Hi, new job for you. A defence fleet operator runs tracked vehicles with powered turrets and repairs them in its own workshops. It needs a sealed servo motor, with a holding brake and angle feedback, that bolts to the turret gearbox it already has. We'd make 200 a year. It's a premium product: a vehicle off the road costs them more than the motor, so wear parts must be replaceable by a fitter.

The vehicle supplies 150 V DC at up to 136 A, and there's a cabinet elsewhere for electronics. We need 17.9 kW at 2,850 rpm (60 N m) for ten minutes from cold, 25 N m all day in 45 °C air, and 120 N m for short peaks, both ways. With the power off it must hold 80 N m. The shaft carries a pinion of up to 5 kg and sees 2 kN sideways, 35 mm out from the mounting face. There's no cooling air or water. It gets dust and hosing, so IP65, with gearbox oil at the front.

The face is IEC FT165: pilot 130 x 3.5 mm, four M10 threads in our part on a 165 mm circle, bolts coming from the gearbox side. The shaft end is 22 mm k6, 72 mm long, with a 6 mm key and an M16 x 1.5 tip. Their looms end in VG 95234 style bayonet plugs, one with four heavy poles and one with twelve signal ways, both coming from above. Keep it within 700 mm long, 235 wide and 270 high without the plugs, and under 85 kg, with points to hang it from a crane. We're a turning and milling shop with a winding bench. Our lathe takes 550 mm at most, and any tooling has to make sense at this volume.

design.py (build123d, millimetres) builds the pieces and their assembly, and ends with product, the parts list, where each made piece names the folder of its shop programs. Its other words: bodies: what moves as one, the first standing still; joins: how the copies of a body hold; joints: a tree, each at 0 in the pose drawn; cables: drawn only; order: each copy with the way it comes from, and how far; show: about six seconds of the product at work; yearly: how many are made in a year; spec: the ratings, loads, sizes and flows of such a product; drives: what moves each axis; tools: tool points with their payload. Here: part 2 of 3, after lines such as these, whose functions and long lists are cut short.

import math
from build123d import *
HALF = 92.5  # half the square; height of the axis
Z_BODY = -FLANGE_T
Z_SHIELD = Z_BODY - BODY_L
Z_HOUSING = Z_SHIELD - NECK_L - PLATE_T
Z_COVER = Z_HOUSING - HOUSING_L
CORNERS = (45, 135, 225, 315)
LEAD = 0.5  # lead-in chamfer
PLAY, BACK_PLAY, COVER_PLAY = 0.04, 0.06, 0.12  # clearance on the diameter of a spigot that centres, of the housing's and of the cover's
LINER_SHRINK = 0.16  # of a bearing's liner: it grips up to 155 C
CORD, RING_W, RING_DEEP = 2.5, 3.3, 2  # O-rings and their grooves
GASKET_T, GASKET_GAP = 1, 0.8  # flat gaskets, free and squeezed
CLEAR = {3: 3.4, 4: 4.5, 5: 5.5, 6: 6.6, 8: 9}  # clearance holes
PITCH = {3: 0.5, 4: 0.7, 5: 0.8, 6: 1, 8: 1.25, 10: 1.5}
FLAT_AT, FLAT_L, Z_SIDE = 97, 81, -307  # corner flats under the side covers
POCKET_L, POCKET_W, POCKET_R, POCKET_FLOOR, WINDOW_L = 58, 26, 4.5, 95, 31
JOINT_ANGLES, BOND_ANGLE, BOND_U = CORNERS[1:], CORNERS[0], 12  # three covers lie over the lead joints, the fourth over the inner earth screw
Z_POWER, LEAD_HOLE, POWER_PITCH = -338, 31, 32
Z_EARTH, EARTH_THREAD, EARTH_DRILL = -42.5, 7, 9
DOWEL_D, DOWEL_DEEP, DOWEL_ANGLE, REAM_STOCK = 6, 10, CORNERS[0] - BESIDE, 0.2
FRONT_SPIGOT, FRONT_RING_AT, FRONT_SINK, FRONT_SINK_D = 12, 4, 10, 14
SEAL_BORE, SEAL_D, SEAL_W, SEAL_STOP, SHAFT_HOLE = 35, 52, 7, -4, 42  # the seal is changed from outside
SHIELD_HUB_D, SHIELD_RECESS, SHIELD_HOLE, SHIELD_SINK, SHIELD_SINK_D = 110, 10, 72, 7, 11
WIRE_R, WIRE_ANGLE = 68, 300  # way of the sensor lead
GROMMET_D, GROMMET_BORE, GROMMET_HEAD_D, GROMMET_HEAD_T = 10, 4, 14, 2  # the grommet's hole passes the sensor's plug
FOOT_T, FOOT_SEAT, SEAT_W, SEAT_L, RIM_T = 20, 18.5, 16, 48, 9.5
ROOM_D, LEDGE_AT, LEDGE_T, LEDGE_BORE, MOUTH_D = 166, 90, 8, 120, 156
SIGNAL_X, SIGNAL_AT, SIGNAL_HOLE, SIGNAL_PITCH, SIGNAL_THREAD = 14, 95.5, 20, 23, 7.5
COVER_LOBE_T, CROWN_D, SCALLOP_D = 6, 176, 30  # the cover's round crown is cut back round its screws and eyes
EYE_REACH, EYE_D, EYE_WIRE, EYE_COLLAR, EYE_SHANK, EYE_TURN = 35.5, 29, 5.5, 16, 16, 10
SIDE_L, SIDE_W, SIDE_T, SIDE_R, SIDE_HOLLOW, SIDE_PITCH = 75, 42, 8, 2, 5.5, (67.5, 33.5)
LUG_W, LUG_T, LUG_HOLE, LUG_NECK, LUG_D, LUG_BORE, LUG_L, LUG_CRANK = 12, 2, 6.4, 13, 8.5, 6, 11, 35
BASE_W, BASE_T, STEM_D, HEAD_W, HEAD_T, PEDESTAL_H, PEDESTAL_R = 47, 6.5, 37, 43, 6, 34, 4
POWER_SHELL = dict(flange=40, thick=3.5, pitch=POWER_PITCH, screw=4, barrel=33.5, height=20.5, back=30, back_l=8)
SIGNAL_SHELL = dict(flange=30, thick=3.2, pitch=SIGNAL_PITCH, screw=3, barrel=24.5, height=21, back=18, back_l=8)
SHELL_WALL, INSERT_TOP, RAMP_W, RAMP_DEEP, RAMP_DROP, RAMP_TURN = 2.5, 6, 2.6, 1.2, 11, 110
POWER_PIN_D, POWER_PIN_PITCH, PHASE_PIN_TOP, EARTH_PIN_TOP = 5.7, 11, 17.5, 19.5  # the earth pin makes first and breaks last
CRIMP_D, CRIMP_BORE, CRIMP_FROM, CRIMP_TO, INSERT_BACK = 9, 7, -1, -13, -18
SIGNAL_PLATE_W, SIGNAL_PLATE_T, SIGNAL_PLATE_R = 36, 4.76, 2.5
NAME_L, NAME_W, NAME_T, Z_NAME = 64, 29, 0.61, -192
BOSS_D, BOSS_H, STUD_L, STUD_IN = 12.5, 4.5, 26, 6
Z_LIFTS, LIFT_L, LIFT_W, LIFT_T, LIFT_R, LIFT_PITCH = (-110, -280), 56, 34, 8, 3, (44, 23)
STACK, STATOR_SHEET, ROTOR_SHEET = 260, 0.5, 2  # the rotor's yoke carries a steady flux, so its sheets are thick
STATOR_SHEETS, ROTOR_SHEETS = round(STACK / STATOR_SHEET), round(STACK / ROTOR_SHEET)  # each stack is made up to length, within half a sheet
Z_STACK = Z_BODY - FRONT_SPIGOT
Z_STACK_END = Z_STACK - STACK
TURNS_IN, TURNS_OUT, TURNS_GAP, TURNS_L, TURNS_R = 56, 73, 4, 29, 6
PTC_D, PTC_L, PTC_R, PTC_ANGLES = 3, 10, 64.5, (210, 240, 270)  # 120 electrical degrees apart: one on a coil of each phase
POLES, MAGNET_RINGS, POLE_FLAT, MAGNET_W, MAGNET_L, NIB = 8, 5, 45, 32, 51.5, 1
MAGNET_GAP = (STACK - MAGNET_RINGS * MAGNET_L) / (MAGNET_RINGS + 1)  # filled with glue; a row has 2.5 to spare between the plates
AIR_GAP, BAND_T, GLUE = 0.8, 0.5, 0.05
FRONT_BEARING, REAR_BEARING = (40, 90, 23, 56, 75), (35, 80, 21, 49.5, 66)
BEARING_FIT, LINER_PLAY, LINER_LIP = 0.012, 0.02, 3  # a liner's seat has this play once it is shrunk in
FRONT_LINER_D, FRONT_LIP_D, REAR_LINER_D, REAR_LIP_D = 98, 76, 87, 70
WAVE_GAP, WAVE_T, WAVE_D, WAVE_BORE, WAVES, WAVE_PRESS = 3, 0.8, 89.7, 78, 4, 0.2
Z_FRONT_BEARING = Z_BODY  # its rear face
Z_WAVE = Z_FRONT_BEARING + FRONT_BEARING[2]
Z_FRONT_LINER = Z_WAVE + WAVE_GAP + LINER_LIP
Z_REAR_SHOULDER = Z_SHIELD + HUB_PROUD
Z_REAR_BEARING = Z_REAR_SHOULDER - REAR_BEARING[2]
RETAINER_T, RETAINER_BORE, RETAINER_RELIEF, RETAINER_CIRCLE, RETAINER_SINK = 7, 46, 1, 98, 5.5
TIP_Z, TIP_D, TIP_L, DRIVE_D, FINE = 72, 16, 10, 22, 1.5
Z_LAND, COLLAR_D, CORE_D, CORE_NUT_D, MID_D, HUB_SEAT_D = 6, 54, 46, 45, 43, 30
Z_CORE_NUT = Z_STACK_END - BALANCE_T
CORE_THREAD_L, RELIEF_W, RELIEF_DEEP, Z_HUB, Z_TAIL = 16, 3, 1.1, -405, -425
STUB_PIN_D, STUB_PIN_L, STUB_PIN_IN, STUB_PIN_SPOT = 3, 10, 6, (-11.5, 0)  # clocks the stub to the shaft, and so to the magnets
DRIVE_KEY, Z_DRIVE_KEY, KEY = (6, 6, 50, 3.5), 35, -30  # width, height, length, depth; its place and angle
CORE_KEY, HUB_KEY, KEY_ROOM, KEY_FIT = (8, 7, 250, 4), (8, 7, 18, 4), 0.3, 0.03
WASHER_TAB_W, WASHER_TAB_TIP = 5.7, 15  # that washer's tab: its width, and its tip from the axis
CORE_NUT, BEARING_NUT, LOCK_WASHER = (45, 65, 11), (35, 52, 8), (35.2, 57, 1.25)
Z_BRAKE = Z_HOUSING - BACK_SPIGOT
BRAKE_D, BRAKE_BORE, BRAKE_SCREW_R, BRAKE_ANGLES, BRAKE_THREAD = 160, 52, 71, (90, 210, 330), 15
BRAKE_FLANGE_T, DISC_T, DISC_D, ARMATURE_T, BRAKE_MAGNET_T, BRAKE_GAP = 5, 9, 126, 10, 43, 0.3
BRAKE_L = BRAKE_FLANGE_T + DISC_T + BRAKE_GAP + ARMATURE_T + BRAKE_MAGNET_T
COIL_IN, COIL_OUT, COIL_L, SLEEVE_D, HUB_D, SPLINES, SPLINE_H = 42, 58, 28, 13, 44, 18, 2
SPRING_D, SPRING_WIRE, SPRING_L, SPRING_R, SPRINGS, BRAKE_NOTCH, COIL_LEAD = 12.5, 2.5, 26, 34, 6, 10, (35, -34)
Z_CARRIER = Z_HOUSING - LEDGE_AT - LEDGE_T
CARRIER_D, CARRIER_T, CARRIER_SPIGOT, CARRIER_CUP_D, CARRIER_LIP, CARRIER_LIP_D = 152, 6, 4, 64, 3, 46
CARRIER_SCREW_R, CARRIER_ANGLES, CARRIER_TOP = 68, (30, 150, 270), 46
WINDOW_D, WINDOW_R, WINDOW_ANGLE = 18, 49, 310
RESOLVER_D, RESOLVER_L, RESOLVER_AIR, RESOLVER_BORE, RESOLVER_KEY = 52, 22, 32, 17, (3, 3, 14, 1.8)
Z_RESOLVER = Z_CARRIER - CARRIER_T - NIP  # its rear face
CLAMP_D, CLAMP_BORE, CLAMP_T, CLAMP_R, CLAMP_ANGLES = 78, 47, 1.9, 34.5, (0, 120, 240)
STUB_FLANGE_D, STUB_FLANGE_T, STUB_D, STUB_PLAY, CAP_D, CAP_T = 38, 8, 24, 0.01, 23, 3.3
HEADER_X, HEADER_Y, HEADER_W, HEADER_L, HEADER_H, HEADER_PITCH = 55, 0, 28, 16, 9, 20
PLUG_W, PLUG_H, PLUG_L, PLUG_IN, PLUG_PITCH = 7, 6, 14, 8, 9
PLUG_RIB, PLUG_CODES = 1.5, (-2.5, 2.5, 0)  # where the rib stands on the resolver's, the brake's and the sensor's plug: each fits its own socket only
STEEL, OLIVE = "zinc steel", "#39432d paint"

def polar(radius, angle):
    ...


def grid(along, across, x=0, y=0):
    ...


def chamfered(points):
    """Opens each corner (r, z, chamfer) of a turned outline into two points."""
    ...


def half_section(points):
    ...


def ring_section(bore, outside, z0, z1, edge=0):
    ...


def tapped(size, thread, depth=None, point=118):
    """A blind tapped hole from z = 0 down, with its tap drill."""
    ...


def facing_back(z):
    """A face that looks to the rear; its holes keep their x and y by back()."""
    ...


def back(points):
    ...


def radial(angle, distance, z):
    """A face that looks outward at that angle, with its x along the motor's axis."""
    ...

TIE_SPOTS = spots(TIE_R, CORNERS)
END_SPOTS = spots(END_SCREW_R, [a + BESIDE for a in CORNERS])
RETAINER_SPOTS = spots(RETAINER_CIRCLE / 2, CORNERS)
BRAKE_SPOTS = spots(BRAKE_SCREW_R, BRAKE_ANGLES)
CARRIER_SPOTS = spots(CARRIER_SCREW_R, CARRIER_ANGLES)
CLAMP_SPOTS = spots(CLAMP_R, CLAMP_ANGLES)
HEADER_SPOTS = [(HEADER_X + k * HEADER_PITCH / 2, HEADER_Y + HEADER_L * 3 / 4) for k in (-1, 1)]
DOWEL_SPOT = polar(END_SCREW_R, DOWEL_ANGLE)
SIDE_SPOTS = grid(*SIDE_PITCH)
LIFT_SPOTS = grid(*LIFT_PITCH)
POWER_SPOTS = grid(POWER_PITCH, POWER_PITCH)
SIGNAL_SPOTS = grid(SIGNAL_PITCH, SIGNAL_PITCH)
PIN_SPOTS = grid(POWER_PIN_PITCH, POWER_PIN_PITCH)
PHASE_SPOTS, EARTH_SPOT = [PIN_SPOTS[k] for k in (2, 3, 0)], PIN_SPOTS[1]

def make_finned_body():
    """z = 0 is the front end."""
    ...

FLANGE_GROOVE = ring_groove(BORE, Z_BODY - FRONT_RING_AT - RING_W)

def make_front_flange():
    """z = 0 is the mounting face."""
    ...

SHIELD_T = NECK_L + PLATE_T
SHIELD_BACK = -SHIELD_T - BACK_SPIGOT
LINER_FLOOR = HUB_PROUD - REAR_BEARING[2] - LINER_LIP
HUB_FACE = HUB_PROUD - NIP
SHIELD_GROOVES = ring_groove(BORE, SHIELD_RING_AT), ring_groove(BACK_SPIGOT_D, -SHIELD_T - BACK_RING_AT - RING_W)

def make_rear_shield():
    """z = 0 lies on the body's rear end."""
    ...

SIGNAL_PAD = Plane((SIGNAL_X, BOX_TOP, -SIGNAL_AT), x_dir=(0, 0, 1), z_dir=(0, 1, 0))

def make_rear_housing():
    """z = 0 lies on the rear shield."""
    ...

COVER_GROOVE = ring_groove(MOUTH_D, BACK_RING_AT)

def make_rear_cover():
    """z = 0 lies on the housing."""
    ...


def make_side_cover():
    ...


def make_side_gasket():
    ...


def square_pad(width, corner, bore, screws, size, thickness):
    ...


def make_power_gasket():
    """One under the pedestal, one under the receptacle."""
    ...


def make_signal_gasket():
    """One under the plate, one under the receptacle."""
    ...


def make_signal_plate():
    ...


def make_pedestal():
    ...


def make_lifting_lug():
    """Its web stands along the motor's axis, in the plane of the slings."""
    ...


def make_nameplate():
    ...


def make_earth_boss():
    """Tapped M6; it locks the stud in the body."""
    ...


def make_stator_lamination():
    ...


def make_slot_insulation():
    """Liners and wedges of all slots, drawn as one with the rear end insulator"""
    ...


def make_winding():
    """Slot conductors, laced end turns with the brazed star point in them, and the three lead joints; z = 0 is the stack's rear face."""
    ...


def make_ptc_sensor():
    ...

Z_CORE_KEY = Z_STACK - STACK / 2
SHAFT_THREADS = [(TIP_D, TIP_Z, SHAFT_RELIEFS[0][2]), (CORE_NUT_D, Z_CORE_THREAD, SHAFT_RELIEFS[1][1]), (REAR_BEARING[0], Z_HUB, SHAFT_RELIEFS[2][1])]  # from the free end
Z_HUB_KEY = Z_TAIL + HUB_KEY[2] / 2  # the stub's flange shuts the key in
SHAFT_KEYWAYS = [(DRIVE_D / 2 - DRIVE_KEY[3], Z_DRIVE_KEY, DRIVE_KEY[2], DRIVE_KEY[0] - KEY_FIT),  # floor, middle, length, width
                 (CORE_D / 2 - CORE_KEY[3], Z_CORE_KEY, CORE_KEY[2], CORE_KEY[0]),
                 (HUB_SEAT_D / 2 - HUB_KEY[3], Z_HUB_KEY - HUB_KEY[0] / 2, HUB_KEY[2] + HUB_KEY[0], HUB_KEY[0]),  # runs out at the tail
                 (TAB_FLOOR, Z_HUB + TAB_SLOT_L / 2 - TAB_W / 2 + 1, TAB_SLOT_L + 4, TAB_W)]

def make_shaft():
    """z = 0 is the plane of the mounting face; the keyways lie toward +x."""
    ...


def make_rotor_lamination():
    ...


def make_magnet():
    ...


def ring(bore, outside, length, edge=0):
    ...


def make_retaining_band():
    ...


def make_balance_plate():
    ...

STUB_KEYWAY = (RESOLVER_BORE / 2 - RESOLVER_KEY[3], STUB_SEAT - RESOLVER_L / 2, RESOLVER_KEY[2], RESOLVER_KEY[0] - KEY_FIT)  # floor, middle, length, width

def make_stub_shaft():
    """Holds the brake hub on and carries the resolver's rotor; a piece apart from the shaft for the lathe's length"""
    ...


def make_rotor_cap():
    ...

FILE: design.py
# ---------------------------------------------------------------- bearing seats and resolver mount
FRONT_LINER_L = Z_FRONT_LINER - Z_BODY
REAR_LINER_L = HUB_FACE - LINER_FLOOR


def liner_outline(bearing, outside, lip, length):
    """z = 0 is the end with the lip."""
    seat, outer = (bearing[1] + LINER_PLAY) / 2, (outside + LINER_SHRINK) / 2
    return [(lip / 2, 0), (outer, 0, 1), (outer, length), (seat, length, LEAD), (seat, LINER_LIP), (lip / 2, LINER_LIP)]


FRONT_LINER = liner_outline(FRONT_BEARING, FRONT_LINER_D, FRONT_LIP_D, FRONT_LINER_L)
REAR_LINER = liner_outline(REAR_BEARING, REAR_LINER_D, REAR_LIP_D, REAR_LINER_L)


def make_front_liner():
    with BuildPart() as liner:
        revolve(half_section(FRONT_LINER), Axis.Z)
    return liner.part


def make_rear_liner():
    with BuildPart() as liner:
        revolve(half_section(REAR_LINER), Axis.Z)
    return liner.part


def make_bearing_retainer():
    """z = 0 bears on the outer ring."""
    with BuildPart() as retainer:
        revolve(half_section([(RETAINER_BORE / 2, RETAINER_T), (SHIELD_HUB_D / 2, RETAINER_T, LEAD), (SHIELD_HUB_D / 2, 0, LEAD), (REAR_LIP_D / 2, 0),
                              (REAR_LIP_D / 2, RETAINER_RELIEF), (RETAINER_BORE / 2, RETAINER_RELIEF)]), Axis.Z)
        with Locations(*RETAINER_SPOTS):  # M5
            Hole(5 / 2)
    return retainer.part


CUP_FLOOR = Z_RESOLVER + RESOLVER_L - Z_CARRIER
CUP_END = CUP_FLOOR + CARRIER_LIP
CARRIER_OUTSIDE = [(CARRIER_CUP_D / 2, CUP_END, LEAD), (CARRIER_CUP_D / 2, CARRIER_SPIGOT), ((LEDGE_BORE - PLAY) / 2, CARRIER_SPIGOT, LEAD), ((LEDGE_BORE - PLAY) / 2, 0), (CARRIER_D / 2, 0), (CARRIER_D / 2, -CARRIER_T)]
CARRIER_BORE = [((RESOLVER_D + PLAY / 2) / 2, -CARRIER_T, LEAD), ((RESOLVER_D + PLAY / 2) / 2, CUP_FLOOR), (CARRIER_LIP_D / 2, CUP_FLOOR), (CARRIER_LIP_D / 2, CUP_END)]
CLAMP_THREAD = 6


def make_resolver_carrier():
    """z = 0 lies on the housing's ledge; the top is cut away for the wires."""
    with BuildPart() as carrier:
        revolve(half_section(CARRIER_OUTSIDE + CARRIER_BORE), Axis.Z)
        with BuildSketch():
            with Locations((0, CARRIER_TOP + HALF / 2)):
                Rectangle(CARRIER_D, HALF)
            with Locations(polar(WINDOW_R, WINDOW_ANGLE)):
                Circle(WINDOW_D / 2)
            with Locations(*CARRIER_SPOTS):
                Circle(CLEAR[5] / 2)
            with Locations(*HEADER_SPOTS):  # M3
                Circle(3 / 2)
        extrude(amount=CUP_END, both=True, mode=Mode.SUBTRACT)
        with Locations(facing_back(-CARRIER_T)):
            with Locations(*back(CLAMP_SPOTS)):
                add(tapped(3, CLAMP_THREAD), mode=Mode.SUBTRACT)
    return carrier.part


def make_resolver_clamp():
    with BuildPart() as clamp:
        with BuildSketch():
            Circle(CLAMP_D / 2)
            Circle(CLAMP_BORE / 2, mode=Mode.SUBTRACT)
            with Locations(*CLAMP_SPOTS):
                Circle(CLEAR[3] / 2, mode=Mode.SUBTRACT)
        extrude(amount=CLAMP_T)
    return clamp.part


# ---------------------------------------------------------------- bought units
def raceway(bearing, play=0):
    """Where the balls run in the inner ring."""
    with BuildSketch(Plane.XZ) as race:
        with Locations(((bearing[0] + bearing[1]) / 4, bearing[2] / 2)):
            Circle((bearing[1] - bearing[0]) * 0.15 - play)
    return race.sketch


def make_inner_ring(bearing):
    with BuildPart() as inner:
        revolve(ring_section(bearing[0], bearing[3], 0, bearing[2], 1), Axis.Z)
        revolve(raceway(bearing), Axis.Z, mode=Mode.SUBTRACT)
    return inner.part


def make_outer_ring(bearing):
    """With its two seals and the room of the balls between them."""
    _, outside, width, inner, land = bearing
    with BuildPart() as outer:
        revolve(half_section([(outside / 2, 0, 1), (outside / 2, width, 1), (land / 2, width), (land / 2, width - 1), (inner / 2 + 0.03, width - 1),
                              (inner / 2 + 0.03, 1), (land / 2, 1), (land / 2, 0)]), Axis.Z)
        revolve(raceway(bearing, 0.03), Axis.Z)
    return outer.part


def make_wave_spring():
    """It is 5.3 high when free, and is drawn only a little higher than its gap"""
    rise, steps = (WAVE_GAP + WAVE_PRESS - WAVE_T) / 2, 8 * WAVES
    rims = [Edge.make_spline([Vector(*polar(d / 2, 360 * k / steps), rise * (1 + math.cos(2 * math.pi * WAVES * k / steps))) for k in range(steps)], periodic=True) for d in (WAVE_BORE, WAVE_D)]
    with BuildPart() as spring:
        add(Solid.extrude(Face.make_surface_from_curves(*rims), (0, 0, WAVE_T)))
    return spring.part


def make_lip_seal():
    """Its open side and main lip face the gearbox's oil; the second lip, at its back, z = 0, keeps a fill of grease between the two."""
    lip, case = SEAL_BORE / 2, SEAL_D / 2
    with BuildPart() as seal:
        revolve(half_section([(case + 0.1, 0, LEAD), (case + 0.1, SEAL_W), (case - 1.5, SEAL_W), (case - 1.5, 1.5), (lip + 2.5, 1.5), (lip + 2.5, SEAL_W - 1), (lip + 1, SEAL_W - 1),
                              (lip - 0.25, SEAL_W - 2), (lip + 1, 3), (lip + 1, 1.5), (lip - 0.1, 0.3), (lip + 0.3, 0)]), Axis.Z)
    return seal.part


def make_o_ring(groove):
    with BuildPart() as o_ring:
        Torus((groove[0] + CORD) / 2, CORD / 2)
    return o_ring.part


def make_grommet():
    """Slit along one side, so that it goes round the lead once the plug is through; z = 0 is its head, which the brake shuts in."""
    length, head, neck = -SHIELD_RECESS - SHIELD_BACK, GROMMET_HEAD_D / 2 - 0.25, GROMMET_D / 2 + 0.1
    with BuildPart() as grommet:
        revolve(half_section([(GROMMET_BORE / 2, 0), (head, 0), (head, GROMMET_HEAD_T), (neck, GROMMET_HEAD_T), (neck, length, 1), (GROMMET_BORE / 2, length)]), Axis.Z)
        Box(GROMMET_HEAD_D, 0.2, length, align=(Align.MIN, Align.CENTER, Align.MIN), mode=Mode.SUBTRACT)
    return grommet.part


def make_locknut(thread, outside, width):
    with BuildPart() as nut:
        revolve(half_section([(thread / 2, 0), (outside / 2, 0, LEAD), (outside / 2, width, 3), (thread / 2, width)]), Axis.Z)
        with PolarLocations(outside / 2, 4):
            Box(5, 5, 2 * width, mode=Mode.SUBTRACT)
    return nut.part


def make_lock_washer():
    """One tooth is bent into a slot of the nut after tightening; it is drawn flat"""
    bore, outside, thickness = LOCK_WASHER
    with BuildPart() as washer:
        with BuildSketch():
            Circle(outside / 2 - 5)
            with PolarLocations(outside / 2 - 3, 15):
                Rectangle(6, 4.5)
            Circle(bore / 2, mode=Mode.SUBTRACT)
            with Locations((WASHER_TAB_TIP, 0)):
                Rectangle(4, WASHER_TAB_W, align=(Align.MIN, Align.CENTER))
        extrude(amount=thickness)
    return washer.part


def make_key(width, height, length, _depth, square_end=False):
    with BuildPart() as key:
        with BuildSketch():
            SlotOverall(length, width)
            if square_end:
                Rectangle(length / 2, width, align=(Align.MAX, Align.CENTER))
        extrude(amount=height)
    return key.part


def brake_plate(bore, thickness):
    """A plate of the brake, with its screw holes and the channel for the leads."""
    with BuildPart() as plate:
        revolve(ring_section(bore, BRAKE_D, 0, thickness), Axis.Z)
        with Locations(*BRAKE_SPOTS):
            Hole(CLEAR[8] / 2)
        with BuildSketch():
            with Locations(polar(BRAKE_D / 2, WIRE_ANGLE)):
                SlotOverall(2 * (BRAKE_D / 2 - WIRE_R) + BRAKE_NOTCH - 2, BRAKE_NOTCH, rotation=WIRE_ANGLE)
        extrude(amount=thickness, mode=Mode.SUBTRACT)
    return plate.part


def make_brake_flange():
    return brake_plate(SHIELD_HOLE, BRAKE_FLANGE_T)


def make_brake_armature():
    with BuildPart() as armature:
        add(brake_plate(BRAKE_BORE, ARMATURE_T))
        with Locations(*BRAKE_SPOTS):
            Hole(SLEEVE_D / 2 + 0.1)
    return armature.part


def make_brake_magnet():
    """Its pole face is on top."""
    with BuildPart() as magnet:
        add(brake_plate(BRAKE_BORE, BRAKE_MAGNET_T))
        revolve(ring_section(2 * COIL_IN, 2 * COIL_OUT, BRAKE_MAGNET_T - COIL_L - 1, BRAKE_MAGNET_T), Axis.Z, mode=Mode.SUBTRACT)
        with Locations((0, 0, BRAKE_MAGNET_T)):
            with PolarLocations(SPRING_R, SPRINGS):
                Hole(SPRING_D / 2 + 0.25, SPRING_L)
        with Locations(COIL_LEAD):
            Hole(GROMMET_BORE / 2)
    return magnet.part


def make_brake_coil():
    return ring(2 * COIL_IN, 2 * COIL_OUT, COIL_L)


def make_brake_spring():
    return ring(SPRING_D - 2 * SPRING_WIRE, SPRING_D, SPRING_L)


def make_brake_sleeve():
    return ring(CLEAR[8], SLEEVE_D, DISC_T + BRAKE_GAP + ARMATURE_T)


def spline_outline(play=0):
    with BuildSketch() as spline:
        Circle(HUB_D / 2 + play)
        with PolarLocations(HUB_D / 2, SPLINES):
            Rectangle(2 * (SPLINE_H + play), 2 * (SPLINE_H + play))
    return spline.sketch


def make_brake_disc():
    with BuildPart() as disc:
        revolve(half_section([(0, 1), (SHIELD_HOLE / 2 + 8, 1), (SHIELD_HOLE / 2 + 8, 0), (DISC_D / 2, 0), (DISC_D / 2, DISC_T), (SHIELD_HOLE / 2 + 8, DISC_T), (SHIELD_HOLE / 2 + 8, DISC_T - 1), (0, DISC_T - 1)]), Axis.Z)
        extrude(spline_outline(GLUE), amount=DISC_T, mode=Mode.SUBTRACT)
    return disc.part


def make_brake_hub():
    with BuildPart() as hub:
        with BuildSketch():
            add(spline_outline())
            Circle(HUB_SEAT_D / 2, mode=Mode.SUBTRACT)
            Rectangle(HUB_SEAT_D / 2 - HUB_KEY[3] + HUB_KEY[1] + KEY_ROOM, HUB_KEY[0] + PLAY, align=(Align.MIN, Align.CENTER), mode=Mode.SUBTRACT)
        extrude(amount=Z_HUB - Z_TAIL)
        with Locations((0, 0, Z_HUB - Z_TAIL)):
            CounterSinkHole(HUB_SEAT_D / 2 - 1, HUB_SEAT_D / 2 + 1, counter_sink_angle=90)
    return hub.part


def make_resolver_stator():
    return ring(RESOLVER_AIR + 0.6, RESOLVER_D, RESOLVER_L, LEAD)


def make_resolver_rotor():
    with BuildPart() as rotor:
        revolve(ring_section(RESOLVER_BORE, RESOLVER_AIR, 0, RESOLVER_L, LEAD), Axis.Z)
        with BuildSketch():
            Rectangle(STUB_KEYWAY[0] + RESOLVER_KEY[1] + KEY_ROOM, RESOLVER_KEY[0] + PLAY / 2, align=(Align.MIN, Align.CENTER))
        extrude(amount=RESOLVER_L, mode=Mode.SUBTRACT)
    return rotor.part


def plug_outline(code, play=0):
    """With the rib that codes it."""
    with BuildSketch() as outline:
        Rectangle(PLUG_W + play, PLUG_H + play)
        with Locations((code, PLUG_H / 2)):
            Rectangle(PLUG_RIB + play, PLUG_RIB + play)
    return outline.sketch


def make_socket_strip():
    """Three sockets, each with its own code, that open toward +y."""
    with BuildPart() as strip:
        Box(HEADER_W, HEADER_L, HEADER_H, align=(Align.CENTER, Align.CENTER, Align.MIN))
        with BuildSketch():
            with Locations((0, -HEADER_L * 3 / 4)):
                with GridLocations(HEADER_PITCH, 0, 2, 1):
                    Rectangle(HEADER_W - HEADER_PITCH, HEADER_L / 2)
                    Circle(CLEAR[3] / 2, mode=Mode.SUBTRACT)
        extrude(amount=2)
        with BuildSketch(Plane((0, HEADER_L / 2, HEADER_H / 2), x_dir=(1, 0, 0), z_dir=(0, -1, 0))):
            for k, code in enumerate(PLUG_CODES):
                with Locations(((k - 1) * PLUG_PITCH, 0)):
                    add(plug_outline(code, 0.1))
        extrude(amount=PLUG_IN, mode=Mode.SUBTRACT)
    return strip.part


def make_plug(code):
    with BuildPart() as plug:
        extrude(plug_outline(code), amount=PLUG_L)
    return plug.part


def make_earth_lug():
    """Tube lug for 16 mm2, cranked; the palm lies on z = 0."""
    way = Vector(-math.cos(math.radians(LUG_CRANK)), 0, -math.sin(math.radians(LUG_CRANK)))
    mouth = Plane((-LUG_NECK, 0, 0), x_dir=(0, 1, 0), z_dir=way)
    with BuildPart() as lug:
        with BuildSketch():
            Circle(LUG_W / 2)
            Rectangle(LUG_NECK + 1, LUG_W, align=(Align.MAX, Align.CENTER))
            Circle(LUG_HOLE / 2, mode=Mode.SUBTRACT)
        extrude(amount=LUG_T)
        with BuildSketch(mouth):
            Circle(LUG_D / 2)
        extrude(amount=LUG_L)
        with BuildSketch(mouth.offset(3)):
            Circle(LUG_BORE / 2)
        extrude(amount=LUG_L, mode=Mode.SUBTRACT)
    return lug.part


def bead_section(d):
    """The bead that keeps an insert in its shell, or the shoulder by which a pin latches in its insert."""
    return ring_section(0, d + 1, 1, 2.5)


def make_receptacle(flange, thick, pitch, screw, barrel, height, back, back_l):
    """Square-flange bayonet shell in the style of VG 95234, with three ramps and a key."""
    with BuildPart() as shell:
        add(square_pad(flange, 3, back - 2, grid(pitch, pitch), screw, thick))
        revolve(half_section([(back / 2 - 1, -back_l), (back / 2, -back_l), (back / 2, thick / 2), (barrel / 2, thick / 2), (barrel / 2, height - 3), (barrel / 2 - 1.3, height - 3 + 1.3),
                              (barrel / 2 - 1.3, height), (barrel / 2 - SHELL_WALL, height), (barrel / 2 - SHELL_WALL, INSERT_TOP), (back / 2 - 1, INSERT_TOP)]), Axis.Z)
        revolve(bead_section(back - 2), Axis.Z, mode=Mode.SUBTRACT)
        with Locations((barrel / 2 - SHELL_WALL, 0, INSERT_TOP)):
            Box(2, 2, height - INSERT_TOP - 2, align=(Align.CENTER, Align.CENTER, Align.MIN))
        path = Edge.make_helix(RAMP_DROP * 360 / RAMP_TURN, RAMP_DROP, barrel / 2, center=(0, 0, height - RAMP_DROP - 1))
        with BuildSketch(Plane.XZ) as groove:
            with Locations((barrel / 2, height - RAMP_DROP - 1)):
                Rectangle(2 * RAMP_DEEP, RAMP_W)
        ramp = sweep(groove.sketch, path, is_frenet=True, mode=Mode.PRIVATE)
        with PolarLocations(0, 3, 50):
            add(ramp, mode=Mode.SUBTRACT)
    return shell.part


def make_power_insert():
    with BuildPart() as insert:
        revolve(half_section([(0, INSERT_BACK), (POWER_SHELL["back"] / 2 - 1, INSERT_BACK, LEAD), (POWER_SHELL["back"] / 2 - 1, INSERT_TOP), (0, INSERT_TOP)]), Axis.Z)
        revolve(bead_section(POWER_SHELL["back"] - 2), Axis.Z)
        with Locations(*PIN_SPOTS):
            Hole(POWER_PIN_D / 2)
            add(ring(0, CRIMP_D, CRIMP_FROM - INSERT_BACK).moved(Pos(0, 0, INSERT_BACK)), mode=Mode.SUBTRACT)
            add(make_power_pin(PHASE_PIN_TOP), mode=Mode.SUBTRACT)
    return insert.part


def make_power_pin(top):
    """Crimped on its lead first, then latched into the insert from behind; a tool frees it again."""
    with BuildPart() as pin:
        revolve(half_section([(0, CRIMP_FROM - 2), (CRIMP_BORE / 2, CRIMP_FROM - 2), (CRIMP_BORE / 2, CRIMP_TO), (CRIMP_D / 2, CRIMP_TO), (CRIMP_D / 2, CRIMP_FROM),
                              (POWER_PIN_D / 2, CRIMP_FROM), (POWER_PIN_D / 2, top), (0, top)]), Axis.Z)
        fillet(pin.edges().sort_by(Axis.Z)[-1], 2)
        revolve(bead_section(POWER_PIN_D), Axis.Z)
    return pin.part


def make_signal_insert():
    """With its twelve pins."""
    with BuildPart() as insert:
        revolve(ring_section(0, SIGNAL_SHELL["back"] - 2, -SIGNAL_SHELL["back_l"], INSERT_TOP), Axis.Z)
        revolve(bead_section(SIGNAL_SHELL["back"] - 2), Axis.Z)
        with BuildSketch(Plane.XY.offset(INSERT_TOP)):
            for radius, count in ((2.3, 3), (6, 9)):
                with PolarLocations(radius, count):
                    Circle(0.5)
        extrude(amount=8)
    return insert.part


def make_eye_bolt():
    """Its ring lies in the plane of x and z."""
    with BuildPart() as eye:
        revolve(half_section([(0, -EYE_SHANK), (4, -EYE_SHANK, LEAD), (4, 0), (EYE_COLLAR / 2, 0), (EYE_COLLAR / 2, 5), (EYE_WIRE / 2 + 1, 10), (0, 10)]), Axis.Z)
        with Locations((0, 0, EYE_REACH - EYE_D / 2)):
            Torus((EYE_D - EYE_WIRE) / 2, EYE_WIRE / 2, rotation=(90, 0, 0))
    return eye.part


# ---------------------------------------------------------------- standard parts
CAP_HEADS = {3: (5.5, 2.5), 4: (7, 3), 5: (8.5, 4), 6: (10, 5), 8: (13, 6)}  # ISO 4762: head, key
LOW_HEAD = (5, 5)  # DIN 7984 M8: height, key
BUTTON_HEADS = {4: (7.6, 2.2, 2.5), 6: (10.5, 3.3, 4)}  # ISO 7380: head, height, key
EARTH_WASHER, LUG_WASHER, TAIL_WASHER = (6.4, 12, 1.6), (6.4, 11, 0.7), (6.5, 10.8, 1.8)  # ISO 7089; DIN 6798 A; wedge-lock pair
SIDE_WASHER, POWER_WASHER = (3.2, 6, 0.4), (4.3, 8, 0.5)  # DIN 6798 A, screwed flat; the teeth are left out
NUT_FLATS, NUT_H, THIN_NUT_H = 10, 5.2, 3.2  # M6


def shank(size, length):
    return [(0, -length), (size / 2, -length, PITCH[size] / 2), (size / 2, 0)]


def make_cap_screw(size, length, low=False):
    head, key = CAP_HEADS[size]
    height, key = LOW_HEAD if low else (size, key)
    with BuildPart() as screw:
        revolve(half_section([*shank(size, length), (head / 2, 0), (head / 2, height, size / 10), (0, height)]), Axis.Z)
        with BuildSketch(Plane.XY.offset(height)):
            RegularPolygon(key / 2, 6, major_radius=False)
        extrude(amount=-0.55 * height, mode=Mode.SUBTRACT)
    return screw.part


def domed_screw(size, length, head, height, rim):
    with BuildPart() as screw:
        with BuildSketch(Plane.XZ):
            with BuildLine():
                Polyline((0.28 * head, height), (0, height), *chamfered([*shank(size, length), (head / 2, 0), (head / 2, rim)]))
                RadiusArc((head / 2, rim), (0.28 * head, height), -head / 2)
            make_face()
        revolve(axis=Axis.Z)
    return screw.part


def make_button_screw(size, length):
    head, height, key = BUTTON_HEADS[size]
    with BuildPart() as screw:
        add(domed_screw(size, length, head, height, 0.15 * height))
        with BuildSketch(Plane.XY.offset(height)):
            RegularPolygon(key / 2, 6, major_radius=False)
        extrude(amount=-0.6 * height, mode=Mode.SUBTRACT)
    return screw.part


def make_pan_screw(length):
    """ISO 7045 M3."""
    head, height = 5.6, 2.4
    with BuildPart() as screw:
        add(domed_screw(3, length, head, height, 0.45 * height))
        with BuildSketch(Plane.XY.offset(height)):
            Rectangle(3, 0.7)
            Rectangle(0.7, 3)
        extrude(amount=-0.6 * height, mode=Mode.SUBTRACT)
    return screw.part


def make_nut(height):
    with BuildPart() as nut:
        with BuildSketch():
            RegularPolygon(NUT_FLATS / 2, 6, major_radius=False)
        extrude(amount=height)
        revolve(half_section([(3, 0), (NUT_FLATS / 2 + 1, 0, 1), (NUT_FLATS / 2 + 1, height, 1), (3, height)]), Axis.Z, mode=Mode.INTERSECT)
    return nut.part


def make_pin(d, length):
    return ring(0, d, length, d / 10)


def make_stud():
    with BuildPart() as stud:
        revolve(ring_section(0, 6, -STUD_L, 0, LEAD), Axis.Z)
    return stud.part


# ---------------------------------------------------------------- places
MOTOR = Pos(0, 0, HALF) * Location(Plane.YZ)


def on_axis(z, turn=0, spot=(0, 0)):
    return MOTOR * Pos(*spot, z) * Rot(0, 0, turn)


def rearward(z, spot=(0, 0), turn=0):
    """As on_axis, with the piece's z toward the rear."""
    return on_axis(z, turn, spot) * Rot(180, 0, 0)


def on_side(angle, distance, z, spot=(0, 0)):
    return MOTOR * Location(radial(angle, distance, z)) * Pos(*spot)


def on_corners(distance, places=((0, 0),)):
    return [on_side(a, distance, Z_SIDE, p) for a in CORNERS for p in places]


def on_signal(height, spot=(0, 0)):
    return on_axis(Z_HOUSING) * Location(SIGNAL_PAD) * Pos(*spot, height)


def ring_middle(groove):
    return (groove[1] + groove[2]) / 2


SINKS = (GASKET_T - GASKET_GAP) / 2  # a gasket is drawn this far into each face
SIDE_SEAT = FLAT_AT + GASKET_GAP
PEDESTAL_SEAT = HALF + GASKET_GAP
POWER_SEAT = PEDESTAL_SEAT + PEDESTAL_H + GASKET_GAP
SIGNAL_SEAT = 2 * GASKET_GAP + SIGNAL_PLATE_T
EARTH_TOP = HALF + BOSS_H
Z_DISC = Z_BRAKE - BRAKE_FLANGE_T - BRAKE_GAP / 2 - DISC_T  # the brake is drawn released, so that the shaft turns
Z_BRAKE_BACK = Z_BRAKE - BRAKE_L
Z_POLE_FACE = Z_BRAKE_BACK + BRAKE_MAGNET_T
Z_PLUGS = Z_CARRIER - CARRIER_T
Z_LOBES = Z_COVER - COVER_LOBE_T
Z_TURNS = Z_STACK_END - TURNS_L
Z_PTC = Z_TURNS - PTC_D / 2
HEADER = rearward(Z_PLUGS, (HEADER_X, HEADER_Y))
PLUG_PLACES = [HEADER * Location(Plane((k * PLUG_PITCH, HEADER_L / 2 - PLUG_IN + PLUG_L, HEADER_H / 2), x_dir=(1, 0, 0), z_dir=(0, -1, 0))) for k in (-1, 0, 1)]
EARTH_LUG = on_side(BOND_ANGLE, POCKET_FLOOR, Z_SIDE + BOND_U)

if __name__ == "__main__":
    stator_lamination, rotor_lamination, magnet, balance_plate = make_stator_lamination(), make_rotor_lamination(), make_magnet(), make_balance_plate()
    side_cover, side_gasket, side_washer, power_washer = make_side_cover(), make_side_gasket(), ring(*SIDE_WASHER), ring(*POWER_WASHER)
    power_gasket, signal_gasket, power_pin, eye, ptc = make_power_gasket(), make_signal_gasket(), make_power_pin(PHASE_PIN_TOP), make_eye_bolt(), make_ptc_sensor()
    body_ring, brake_spring, brake_sleeve, earth_washer = make_o_ring(FLANGE_GROOVE), make_brake_spring(), make_brake_sleeve(), ring(*EARTH_WASHER)
    m8x40, m8x60, m8x80 = (make_cap_screw(8, length) for length in (40, 60, 80))
    m6x30, m5x40, m5x14 = make_cap_screw(6, 30), make_cap_screw(5, 40), make_cap_screw(5, 14)
    m8x16, m4x14, m4x12 = make_cap_screw(8, 16, low=True), make_button_screw(4, 14), make_button_screw(4, 12)
    m3x16, m3x6 = make_pan_screw(16), make_pan_screw(6)
    lifting_lug = make_lifting_lug()
    assembly = Compound(children=[
        on_axis(Z_BODY) * make_finned_body(),  # Finned body-1
        on_axis(0) * make_front_flange(),  # Front flange-1
        rearward(Z_FRONT_LINER) * make_front_liner(),  # Front liner-1
        on_axis(SEAL_STOP) * make_lip_seal(),  # Lip seal-1
        on_axis(Z_WAVE - WAVE_PRESS / 2) * make_wave_spring(),  # Wave spring-1
        on_axis(Z_BODY + DOWEL_DEEP - 18, 0, DOWEL_SPOT) * make_pin(DOWEL_D, 18),  # Front dowel-1
        *[on_axis(-FRONT_SINK, 0, p) * m8x40 for p in END_SPOTS],  # Flange screw
        *[on_axis(z) * body_ring for z in (ring_middle(FLANGE_GROOVE), Z_SHIELD + ring_middle(SHIELD_GROOVES[0]))],  # Body O-ring
        *[on_axis(Z_STACK_END + k * STATOR_SHEET) * stator_lamination for k in range(STATOR_SHEETS)],  # Stator lamination
        on_axis(Z_STACK_END) * make_slot_insulation(),  # Slot insulation-1
        on_axis(Z_STACK_END) * make_winding(),  # Winding-1
        *[on_axis(Z_PTC, a, polar(PTC_R, a)) * ptc for a in PTC_ANGLES],  # PTC sensor
        on_axis(0, KEY) * make_shaft(),  # Shaft-1
        on_side(KEY, SHAFT_KEYWAYS[0][0], Z_DRIVE_KEY) * make_key(*DRIVE_KEY),  # Drive key-1
        on_side(KEY, SHAFT_KEYWAYS[1][0], Z_CORE_KEY) * make_key(*CORE_KEY),  # Core key-1
        on_side(KEY, SHAFT_KEYWAYS[2][0], Z_HUB_KEY) * make_key(*HUB_KEY, square_end=True),  # Hub key-1
        *[on_axis(z) * balance_plate for z in (Z_STACK, Z_CORE_NUT)],  # Balance plate
        *[on_axis(Z_STACK - (k + 1) * ROTOR_SHEET, KEY) * rotor_lamination for k in range(ROTOR_SHEETS)],  # Rotor lamination
        *[on_axis(Z_STACK - (k + 1) * (MAGNET_L + MAGNET_GAP), KEY + p * 360 / POLES) * magnet for k in range(MAGNET_RINGS) for p in range(POLES)],  # Magnet
        on_axis(Z_STACK_END) * make_retaining_band(),  # Retaining band-1
        on_axis(Z_CORE_NUT - CORE_NUT[2]) * make_locknut(*CORE_NUT),  # Core nut-1
        on_axis(Z_FRONT_BEARING) * make_inner_ring(FRONT_BEARING),  # Front bearing inner-1
        on_axis(Z_FRONT_BEARING) * make_outer_ring(FRONT_BEARING),  # Front bearing outer-1
        on_axis(Z_REAR_BEARING) * make_inner_ring(REAR_BEARING),  # Rear bearing inner-1
        on_axis(Z_REAR_BEARING) * make_outer_ring(REAR_BEARING),  # Rear bearing outer-1
        on_axis(Z_REAR_BEARING - LOCK_WASHER[2], KEY) * make_lock_washer(),  # Lock washer-1
        on_axis(Z_REAR_BEARING - LOCK_WASHER[2] - BEARING_NUT[2], KEY) * make_locknut(*BEARING_NUT),  # Bearing nut-1
        on_axis(Z_REAR_SHOULDER) * make_bearing_retainer(),  # Bearing retainer-1
        on_axis(Z_SHIELD) * make_rear_shield(),  # Rear shield-1
        on_axis(Z_SHIELD + LINER_FLOOR) * make_rear_liner(),  # Rear liner-1
        *[rearward(Z_BRAKE + RETAINER_SINK, p) * m5x40 for p in RETAINER_SPOTS],  # Retainer screw
        *[rearward(Z_HOUSING + SHIELD_SINK, p) * m6x30 for p in END_SPOTS],  # Shield screw
        on_axis(Z_SHIELD - SHIELD_T / 2 - 20, 0, DOWEL_SPOT) * make_pin(DOWEL_D, 40),  # Rear dowel-1
        on_axis(Z_BRAKE, 0, polar(WIRE_R, WIRE_ANGLE)) * make_grommet(),  # Grommet-1
        on_axis(Z_SHIELD + ring_middle(SHIELD_GROOVES[1])) * make_o_ring(SHIELD_GROOVES[1]),  # Housing O-ring-1
        on_axis(Z_TAIL, KEY) * make_brake_hub(),  # Brake hub-1
        on_axis(Z_DISC, KEY) * make_brake_disc(),  # Brake disc-1
        on_axis(Z_BRAKE - BRAKE_FLANGE_T) * make_brake_flange(),  # Brake flange-1
        on_axis(Z_POLE_FACE) * make_brake_armature(),  # Brake armature-1
        on_axis(Z_BRAKE_BACK) * make_brake_magnet(),  # Brake magnet-1
        on_axis(Z_POLE_FACE - COIL_L - 1) * make_brake_coil(),  # Brake coil-1
        *[on_axis(Z_POLE_FACE - SPRING_L, 0, polar(SPRING_R, k * 360 / SPRINGS)) * brake_spring for k in range(SPRINGS)],  # Brake spring
        *[on_axis(Z_POLE_FACE, 0, p) * brake_sleeve for p in BRAKE_SPOTS],  # Brake sleeve
        *[rearward(Z_BRAKE_BACK, p) * m8x80 for p in BRAKE_SPOTS],  # Brake screw
        on_axis(Z_TAIL + STUB_PIN_IN - STUB_PIN_L, KEY) * Pos(*STUB_PIN_SPOT) * make_pin(STUB_PIN_D, STUB_PIN_L),  # Stub pin-1
        on_axis(Z_TAIL, KEY) * make_stub_shaft(),  # Stub shaft-1
        on_side(KEY, STUB_KEYWAY[0], Z_TAIL + STUB_KEYWAY[1]) * make_key(*RESOLVER_KEY),  # Resolver key-1
        on_axis(Z_HOUSING) * make_rear_housing(),  # Rear housing-1
        *[rearward(Z_HOUSING - FOOT_SEAT, p) * m8x60 for p in TIE_SPOTS],  # Housing screw
        on_axis(Z_CARRIER) * make_resolver_carrier(),  # Resolver carrier-1
        *[rearward(Z_PLUGS, p) * m5x14 for p in CARRIER_SPOTS],  # Carrier screw
        on_axis(Z_RESOLVER) * make_resolver_stator(),  # Resolver stator-1
        on_axis(Z_RESOLVER, KEY) * make_resolver_rotor(),  # Resolver rotor-1
        on_axis(Z_RESOLVER - CLAMP_T) * make_resolver_clamp(),  # Resolver clamp-1
        *[rearward(z, p) * m3x6 for z, places in ((Z_RESOLVER - CLAMP_T, CLAMP_SPOTS), (Z_PLUGS - 2, HEADER_SPOTS)) for p in places],  # Small screw
        on_axis(Z_RESOLVER - CAP_T) * make_rotor_cap(),  # Rotor cap-1
        rearward(Z_RESOLVER - CAP_T) * ring(*TAIL_WASHER),  # Tail washer-1
        rearward(Z_RESOLVER - CAP_T - TAIL_WASHER[2]) * make_cap_screw(6, 110),  # Tail screw-1
        HEADER * make_socket_strip(),  # Socket strip-1
        PLUG_PLACES[0] * make_plug(PLUG_CODES[0]),  # Resolver plug-1

        PLUG_PLACES[1] * make_plug(PLUG_CODES[1]),  # Brake plug-1
        PLUG_PLACES[2] * make_plug(PLUG_CODES[2]),  # Sensor plug-1
        on_axis(Z_COVER) * make_rear_cover(),  # Rear cover-1
        on_axis(Z_COVER + ring_middle(COVER_GROOVE)) * make_o_ring(COVER_GROOVE),  # Cover O-ring-1
        *[rearward(Z_LOBES, p) * m8x16 for p in TIE_SPOTS[1::2]],  # Cover screw
        *[rearward(Z_LOBES, p, EYE_TURN) * eye for p in TIE_SPOTS[::2]],  # Eye bolt
        *[on_signal(h - SINKS) * signal_gasket for h in (0, SIGNAL_SEAT - GASKET_GAP)],  # Signal gasket
        on_signal(GASKET_GAP) * make_signal_plate(),  # Signal plate-1
        on_signal(SIGNAL_SEAT) * make_receptacle(**SIGNAL_SHELL),  # Signal receptacle-1
        on_signal(SIGNAL_SEAT) * make_signal_insert(),  # Signal insert-1
        *[on_signal(SIGNAL_SEAT + SIGNAL_SHELL["thick"], p) * m3x16 for p in SIGNAL_SPOTS],  # Signal screw
        EARTH_LUG * make_earth_lug(),  # Earth lug-1
        EARTH_LUG * Pos(0, 0, LUG_T) * ring(*LUG_WASHER),  # Lug washer-1
        EARTH_LUG * Pos(0, 0, LUG_T + LUG_WASHER[2]) * make_button_screw(6, 12),  # Earth screw-1
        *[place * side_gasket for place in on_corners(FLAT_AT - SINKS)],  # Side gasket
        *[place * side_cover for place in on_corners(SIDE_SEAT)],  # Side cover
        *[place * side_washer for place in on_corners(SIDE_SEAT + SIDE_T, SIDE_SPOTS)],  # Side washer
        *[place * m3x16 for place in on_corners(SIDE_SEAT + SIDE_T + SIDE_WASHER[2], SIDE_SPOTS)],  # Side screw
        *[on_side(90, h - SINKS, Z_POWER) * power_gasket for h in (HALF, POWER_SEAT - GASKET_GAP)],  # Power gasket
        on_side(90, PEDESTAL_SEAT, Z_POWER) * make_pedestal(),  # Pedestal-1
        *[on_side(90, h, Z_POWER, p) * power_washer for h in (PEDESTAL_SEAT + BASE_T, POWER_SEAT + POWER_SHELL["thick"]) for p in POWER_SPOTS],  # Power washer
        *[on_side(90, PEDESTAL_SEAT + BASE_T + POWER_WASHER[2], Z_POWER, p) * m4x14 for p in POWER_SPOTS],  # Pedestal screw
        on_side(90, POWER_SEAT, Z_POWER) * make_receptacle(**POWER_SHELL),  # Power receptacle-1
        on_side(90, POWER_SEAT, Z_POWER) * make_power_insert(),  # Power insert-1
        *[on_side(90, POWER_SEAT, Z_POWER, p) * power_pin for p in PHASE_SPOTS],  # Power pin
        on_side(90, POWER_SEAT, Z_POWER, EARTH_SPOT) * make_power_pin(EARTH_PIN_TOP),  # Earth pin-1
        *[on_side(90, POWER_SEAT + POWER_SHELL["thick"] + POWER_WASHER[2], Z_POWER, p) * m4x12 for p in POWER_SPOTS],  # Power screw
        on_side(90, HALF, Z_NAME) * make_nameplate(),  # Nameplate-1
        *[on_side(90, HALF, z) * lifting_lug for z in Z_LIFTS],  # Lifting lug
        *[on_side(90, HALF + LIFT_T, z, p) * m5x14 for z in Z_LIFTS for p in LIFT_SPOTS],  # Lifting screw
        on_side(90, HALF - STUD_IN + STUD_L, Z_EARTH) * make_stud(),  # Earth stud-1
        on_side(90, HALF, Z_EARTH) * make_earth_boss(),  # Earth boss-1
        *[on_side(90, EARTH_TOP + h, Z_EARTH) * earth_washer for h in (0, EARTH_WASHER[2] + THIN_NUT_H)],  # Earth washer
        on_side(90, EARTH_TOP + EARTH_WASHER[2], Z_EARTH) * make_nut(THIN_NUT_H),  # Earth thin nut-1
        on_side(90, EARTH_TOP + 2 * EARTH_WASHER[2] + THIN_NUT_H, Z_EARTH) * make_nut(NUT_H),  # Earth nut-1
    ])


# ---------------------------------------------------------------- product
def copies(name, count):
    return [f"{name}-{k + 1}" for k in range(count)]


def made(name, material, finish, **more):
    return {name: {"folder": name.lower().replace(" ", "_"), "material": material, "finish": finish, **more}}


def bought(name, what, finish=STEEL, **more):
    return {name: {"bought": what, "finish": finish, **more}}


def thread(male, d, pitch, z0, z1):
    return [{"male": male, "d": d, "pitch": pitch, "from": [0, 0, z0], "to": [0, 0, z1]}]


def outward(angle):
    return [0, *polar(1, angle)]


def put(names, way, travel):
    return {"put": [names] if isinstance(names, str) else list(names), "from": way, "travel": travel}


FRONT, REAR, UP = [1, 0, 0], [-1, 0, 0], [0, 0, 1]
ALUMINIUM = "aluminium 6061-T6"
BRAKE = "spring-applied brake 90 N m, 24 V 60 W, 160 across"
RESOLVER = "frameless resolver size 21, 7 V 10 kHz"
POWER = "bayonet receptacle, flange 40, holes on 32, high-current insert with 4 crimp pins 5.7 mm (size 4): 135 A at 20 C, 80 A for good when hot"
HOT_BEARING = "FKM seals, polyurea grease for -40 to 160 C"
SIGNAL = "bayonet receptacle, flange 30, holes on 23, 12 pins, 7.5 A"
STATOR_STACK, ROTOR_STACK, MAGNETS = copies("Stator lamination", STATOR_SHEETS), copies("Rotor lamination", ROTOR_SHEETS), copies("Magnet", POLES * MAGNET_RINGS)
PLUGS = ["Resolver plug-1", "Brake plug-1", "Sensor plug-1"]
BRAKE_UNIT = ["Brake hub-1", "Brake disc-1", "Brake flange-1", "Brake armature-1", "Brake magnet-1", "Brake coil-1", *copies("Brake spring", SPRINGS), *copies("Brake sleeve", 3)]

pieces = {
    **made("Finned body", "aluminium 6063-T6", OLIVE, threads=[{"male": False, "d": 6, "pitch": 1, "from": [0, HALF, Z_EARTH - Z_BODY], "to": [0, HALF - EARTH_THREAD, Z_EARTH - Z_BODY]}]),
    **made("Front flange", ALUMINIUM, OLIVE),
    **made("Rear shield", ALUMINIUM, OLIVE),
    **made("Rear housing", "aluminium A356", OLIVE),  # as cast; its M8 screws are tightened to 7 N m
    **made("Rear cover", ALUMINIUM, OLIVE),
    **made("Side cover", ALUMINIUM, OLIVE),
    **made("Pedestal", ALUMINIUM, OLIVE),
    **made("Lifting lug", ALUMINIUM, OLIVE),
    **made("Signal plate", ALUMINIUM, OLIVE),
    **made("Earth boss", "brass C360", OLIVE),
    **made("Nameplate", "aluminium 5052-H32", "aluminium"),
    **made("Side gasket", "silicone", "black rubber"),
    **made("Power gasket", "silicone", "black rubber"),
    **made("Signal gasket", "silicone", "black rubber"),
    **made("Stator lamination", "electrical steel M400-50A", "steel"),
    **made("Rotor lamination", "steel DC01", "steel"),
    **made("Shaft", "alloy steel 42CrMo4", "steel", threads=[t for d, z0, z1 in SHAFT_THREADS for t in thread(True, d, FINE, z0, z1)]),
    **made("Stub shaft", "stainless steel 303", "stainless steel"),
    **made("Rotor cap", "stainless steel 303", "stainless steel"),
    **made("Balance plate", "stainless steel 303", "stainless steel"),
    **made("Front liner", "steel C45", "steel"),
    **made("Rear liner", "steel C45", "steel"),
    **made("Bearing retainer", "steel C45", STEEL),
    **made("Resolver carrier", "free-cutting steel 11SMnPb30", STEEL),  # screens the resolver from the brake's field
    **made("Resolver clamp", "stainless steel 304", "stainless steel"),
    **bought("Winding", "enamelled copper wire class H, wound and impregnated in the stator, 150 V 136 A", "copper", material="copper", grams=6500),  # wire, sleeves and resin, drawn as one solid
    **bought("Slot insulation", "aramid paper 0.25 and slot wedges, class H", "#e6dcb4 plastic", material="aramid paper", grams=160),
    **bought("PTC sensor", "PTC thermistor DIN 44081, 150 C", "#2f5fae plastic", grams=0.2),
    **bought("Magnet", "samarium-cobalt magnet segment 51.5 x 32 x 6.2", "nickel", material="samarium cobalt", grams=74),
    **bought("Retaining band", "resin-wetted glass banding tape", "#cdbf7a plastic", material="glass fibre", grams=80),
    **bought("Front bearing inner", f"ball bearing 6308-2RS C3, 40 x 90 x 23, {HOT_BEARING}", "steel", material="steel", grams=200),
    **bought("Front bearing outer", f"ball bearing 6308-2RS C3, 40 x 90 x 23, {HOT_BEARING}", "steel", material="steel", grams=440),
    **bought("Rear bearing inner", f"ball bearing 6307-2RS C3, 35 x 80 x 21, {HOT_BEARING}", "steel", material="steel", grams=150),
    **bought("Rear bearing outer", f"ball bearing 6307-2RS C3, 35 x 80 x 21, {HOT_BEARING}", "steel", material="steel", grams=310),
    **bought("Wave spring", "wave spring washer 78 x 89.7 x 0.8, free height 5.3, 300 N at 3", "blackened steel", material="spring steel", grams=10, flexible=True),
    **bought("Lip seal", "shaft seal DIN 3760 AS 35 x 52 x 7 FKM", "#5a3326 rubber", material="rubber FKM", grams=14),
    **bought("Body O-ring", "ORING 161x2.5", "black rubber", material="rubber FKM"),
    **bought("Housing O-ring", "ORING 166x2.5", "black rubber", material="rubber FKM"),
    **bought("Cover O-ring", "ORING 152x2.5", "black rubber", material="rubber FKM"),
    **bought("Grommet", "slit sleeve grommet 4 x 10 x 23", "black rubber", material="silicone", grams=2),
    **bought("Core nut", "self-locking shaft nut KMK 9, M45 x 1.5", material="steel", grams=120, threads=thread(False, CORE_NUT[0], FINE, 0, CORE_NUT[2])),
    **bought("Bearing nut", "shaft nut KM 7, M35 x 1.5", material="steel", grams=60, threads=thread(False, BEARING_NUT[0], FINE, 0, BEARING_NUT[2])),
    **bought("Lock washer", "tab washer MB 7", material="steel", grams=11),
    **bought("Drive key", "parallel key DIN 6885 A 6 x 6 x 50", "steel", material="steel C45", grams=14),
    **bought("Core key", "parallel key DIN 6885 A 8 x 7 x 250", "steel", material="steel C45", grams=109),
    **bought("Hub key", "parallel key DIN 6885 AB 8 x 7 x 18", "steel", material="steel C45", grams=7),
    **bought("Resolver key", "parallel key DIN 6885 A 3 x 3 x 14", "steel", material="steel C45", grams=1),
    **bought("Brake hub", BRAKE, "blackened steel", material="steel", grams=145),
    **bought("Brake disc", BRAKE, "#4a4038 plastic", material="friction lining", grams=240),
    **bought("Brake flange", BRAKE, material="steel", grams=615),
    **bought("Brake armature", BRAKE, material="steel", grams=1365),
    **bought("Brake magnet", BRAKE, material="steel", grams=4635),
    **bought("Brake coil", BRAKE, "copper", material="copper", grams=900),
    **bought("Brake spring", BRAKE, "blackened steel", material="spring steel", grams=11),
    **bought("Brake sleeve", BRAKE, material="steel", grams=10),
    **bought("Resolver stator", RESOLVER, "steel", material="steel", grams=170),
    **bought("Resolver rotor", RESOLVER, "steel", material="steel", grams=80),
    **bought("Socket strip", "socket strip, 3 x 6 ways, codes A, B and C, 5 A", "black plastic", material="PA6", grams=5),
    **bought("Resolver plug", "latching crimp plug, code A, 6 ways, 5 A", "grey plastic", material="PA6", grams=1),
    **bought("Brake plug", "latching crimp plug, code B, 6 ways, 5 A", "red plastic", material="PA6", grams=1),
    **bought("Sensor plug", "latching crimp plug, code C, 6 ways, 5 A", "#2f5fae plastic", material="PA6", grams=1),
    **bought("Earth lug", "cranked tube lug 16 mm2 M6", "tin", material="copper", grams=6),
    **bought("Power receptacle", POWER, "#574e30 paint", material="aluminium", grams=28),
    **bought("Power insert", POWER, "black plastic", material="PBT-GF30", grams=14),
    **bought("Power pin", POWER, "silver", material="copper", grams=8),
    **bought("Earth pin", POWER, "silver", material="copper", grams=8),
    **bought("Signal receptacle", SIGNAL, "#574e30 paint", material="aluminium", grams=16),
    **bought("Signal insert", SIGNAL, "black plastic", material="PBT-GF30", grams=6),
    **bought("Eye bolt", "forged eye bolt M8 x 16, eye 18", "#2b3026 paint", material="steel", grams=28, threads=thread(True, 8, PITCH[8], 0, -EYE_SHANK)),
    **bought("Front dowel", "ISO2338 6x18", "steel"),
    **bought("Rear dowel", "ISO2338 6x40", "steel"),
    **bought("Stub pin", "ISO2338 3x10", "steel"),
    **bought("Flange screw", "ISO4762 M8x40"),
    **bought("Housing screw", "ISO4762 M8x60", OLIVE),
    **bought("Cover screw", "low-head socket screw DIN 7984 M8 x 16", OLIVE, material="steel", grams=10, threads=thread(True, 8, PITCH[8], 0, -16)),
    **bought("Brake screw", "ISO4762 M8x80"),
    **bought("Shield screw", "ISO4762 M6x30"),
    **bought("Tail screw", "ISO4762 M6x110"),
    **bought("Retainer screw", "ISO4762 M5x40"),
    **bought("Carrier screw", "ISO4762 M5x14"),
    **bought("Earth screw", "ISO7380 M6x12"),
    **bought("Lug washer", "serrated lock washer DIN 6798 A 6.4", material="spring steel", grams=0.4),
    **bought("Power washer", "serrated lock washer DIN 6798 A 4.3", OLIVE, material="spring steel", grams=0.14),
    **bought("Side washer", "serrated lock washer DIN 6798 A 3.2", OLIVE, material="spring steel", grams=0.06),
    **bought("Tail washer", "wedge-lock washer pair M6", material="steel", grams=0.7),
    **bought("Pedestal screw", "ISO7380 M4x14", OLIVE),
    **bought("Power screw", "ISO7380 M4x12", OLIVE),
    **bought("Lifting screw", "ISO4762 M5x14", OLIVE),
    **bought("Side screw", "ISO7045 M3x16", OLIVE),
    **bought("Signal screw", "ISO7045 M3x16", OLIVE),
    **bought("Small screw", "ISO7045 M3x6"),
    **bought("Earth stud", "ROD M6x26", "stainless steel"),
    **bought("Earth washer", "ISO7089 M6", "stainless steel"),
    **bought("Earth thin nut", "ISO4035 M6", "stainless steel"),
    **bought("Earth nut", "ISO4032 M6", "stainless steel"),
}


def world(x, y, z):
    return [z, x, y + HALF]


def cable(d, finish, way):
    """A cable along a curve that is given in the motor's coordinates."""
    steps = max(3, round(way.length / (d / 2 + 5)))
    marks = [(way @ (k / steps), way % (k / steps)) for k in range(steps + 1)]
    return {"d": d, "finish": finish, "through": [["frame", world(*p), [t.Z, t.X, t.Y]] for p, t in marks]}


def wire(d, finish, *corners):
    return cable(d, finish, FilletPolyline(*corners, radius=BEND * d).wire())


def power_lead(d, finish, start, way, guides, pin):
    """From its joint or lug, through a spare loop behind the end turns, up the pedestal and into its pin."""
    cell, crimp = (Vector(pin[1], POWER_SEAT + depth, Z_POWER + pin[0]) for depth in (INSERT_BACK, CRIMP_TO))
    return cable(d, finish, Wire([Edge.make_bezier(start, start + way * LEAD_STRAIGHT, *guides, cell - (0, LEAD_STRAIGHT, 0), cell), Edge.make_line(cell, crimp)]))


def sensor_link(first, last):
    """Twin wire along the end turns, between two angles."""
    return cable(1.5, "#2f5fae plastic", Edge.make_three_point_arc(*[(*polar(PTC_R, a), Z_PTC) for a in (first, (first + last) / 2, last)]))


# Rails, all from the drive in its own cabinet:
#   150 V DC bus, 136 A: the drive's three phases (128 A rated, 256 A peak for 2 s) come in on three power pins and run on 25 mm2 leads,
#     class H, straight to their brazed joints on the end turns; the star point is brazed there too. Fuses and contactor are the drive's.
#     Each lead has a loop of 40 or more to spare, so that its pin stands clear of the pedestal while the receptacle goes on or comes off.
#     The loops lie outside the rotor's way, laced to each other and to the end turns; the lacing is left out
#   Earth: the long fourth pin runs on 16 mm2 to a screw of its own in the body. Serrated washers bite through the paint and bond
#     pedestal, receptacle and side covers to the body; flange, shield, housing and cover meet on bare faces.
#   24 V, 2.5 A: the drive's brake output, two signal pins, socket 2, the brake's coil. A stop or a loss of power cuts it and sets the brake.
#   7 V, 10 kHz, 50 mA: the drive's resolver input, six signal pins, socket 1, three screened pairs to the resolver.
#   2.5 V, 1 mA: the drive's overheat input, two signal pins, socket 3, three PTC sensors in series.
LEAD_D, EARTH_LEAD_D, LEAD_STRAIGHT, BEND = 8.5, 7, 14, 3.1
LEAD_GUIDES = {
    "U": [(-60, 55, -350), (-63, 43, -377), (-39, 47, -394), (-25, 55, -384), (-25, 56, -381), (-13, 61, -390), (7, 67, -390), (26, 61, -347), (-11, 75, -339)],
    "V": [(-47, -57, -385), (-56, -33, -402), (-80, -8, -385), (-89, 13, -376), (-80, 40, -374), (-65, 54, -364), (-34, 52, -353), (15, 47, -352), (2, 73, -332)],
    "W": [(46, -55, -397), (63, -23, -399), (93, 0, -374), (91, 25, -368), (71, 44, -390), (37, 51, -404), (13, 53, -389), (24, 59, -327), (6, 68, -325)],
    "earth": [(48, 40, -342), (71, 35, -369), (53, 60, -396), (41, 65, -390), (19, 70, -373), (3, 66, -386), (9, 45, -398), (-9, 39, -305), (15, 91, -344)],
}
BOND_SEAT = radial(BOND_ANGLE, POCKET_FLOOR, Z_SIDE + BOND_U)
EARTH_WAY = -BOND_SEAT.x_dir * math.cos(math.radians(LUG_CRANK)) - BOND_SEAT.z_dir * math.sin(math.radians(LUG_CRANK))
EARTH_MOUTH = BOND_SEAT.from_local_coords((-LUG_NECK, 0, 0)) + EARTH_WAY * LUG_L
PTC_END = math.degrees(PTC_L / 2 / PTC_R)
WIRE_SPOT, Z_WIRES, Z_SIGNAL = polar(WIRE_R, WIRE_ANGLE), Z_PLUGS - HEADER_H / 2, Z_HOUSING - SIGNAL_AT
PLUG_ENDS = [(HEADER_X + k * PLUG_PITCH, HEADER_Y - HEADER_L / 2 + PLUG_IN - PLUG_L, Z_WIRES) for k in (-1, 0, 1)]
PTC_WINDOW, RESOLVER_LEAD = (29, -41), (14, -14)
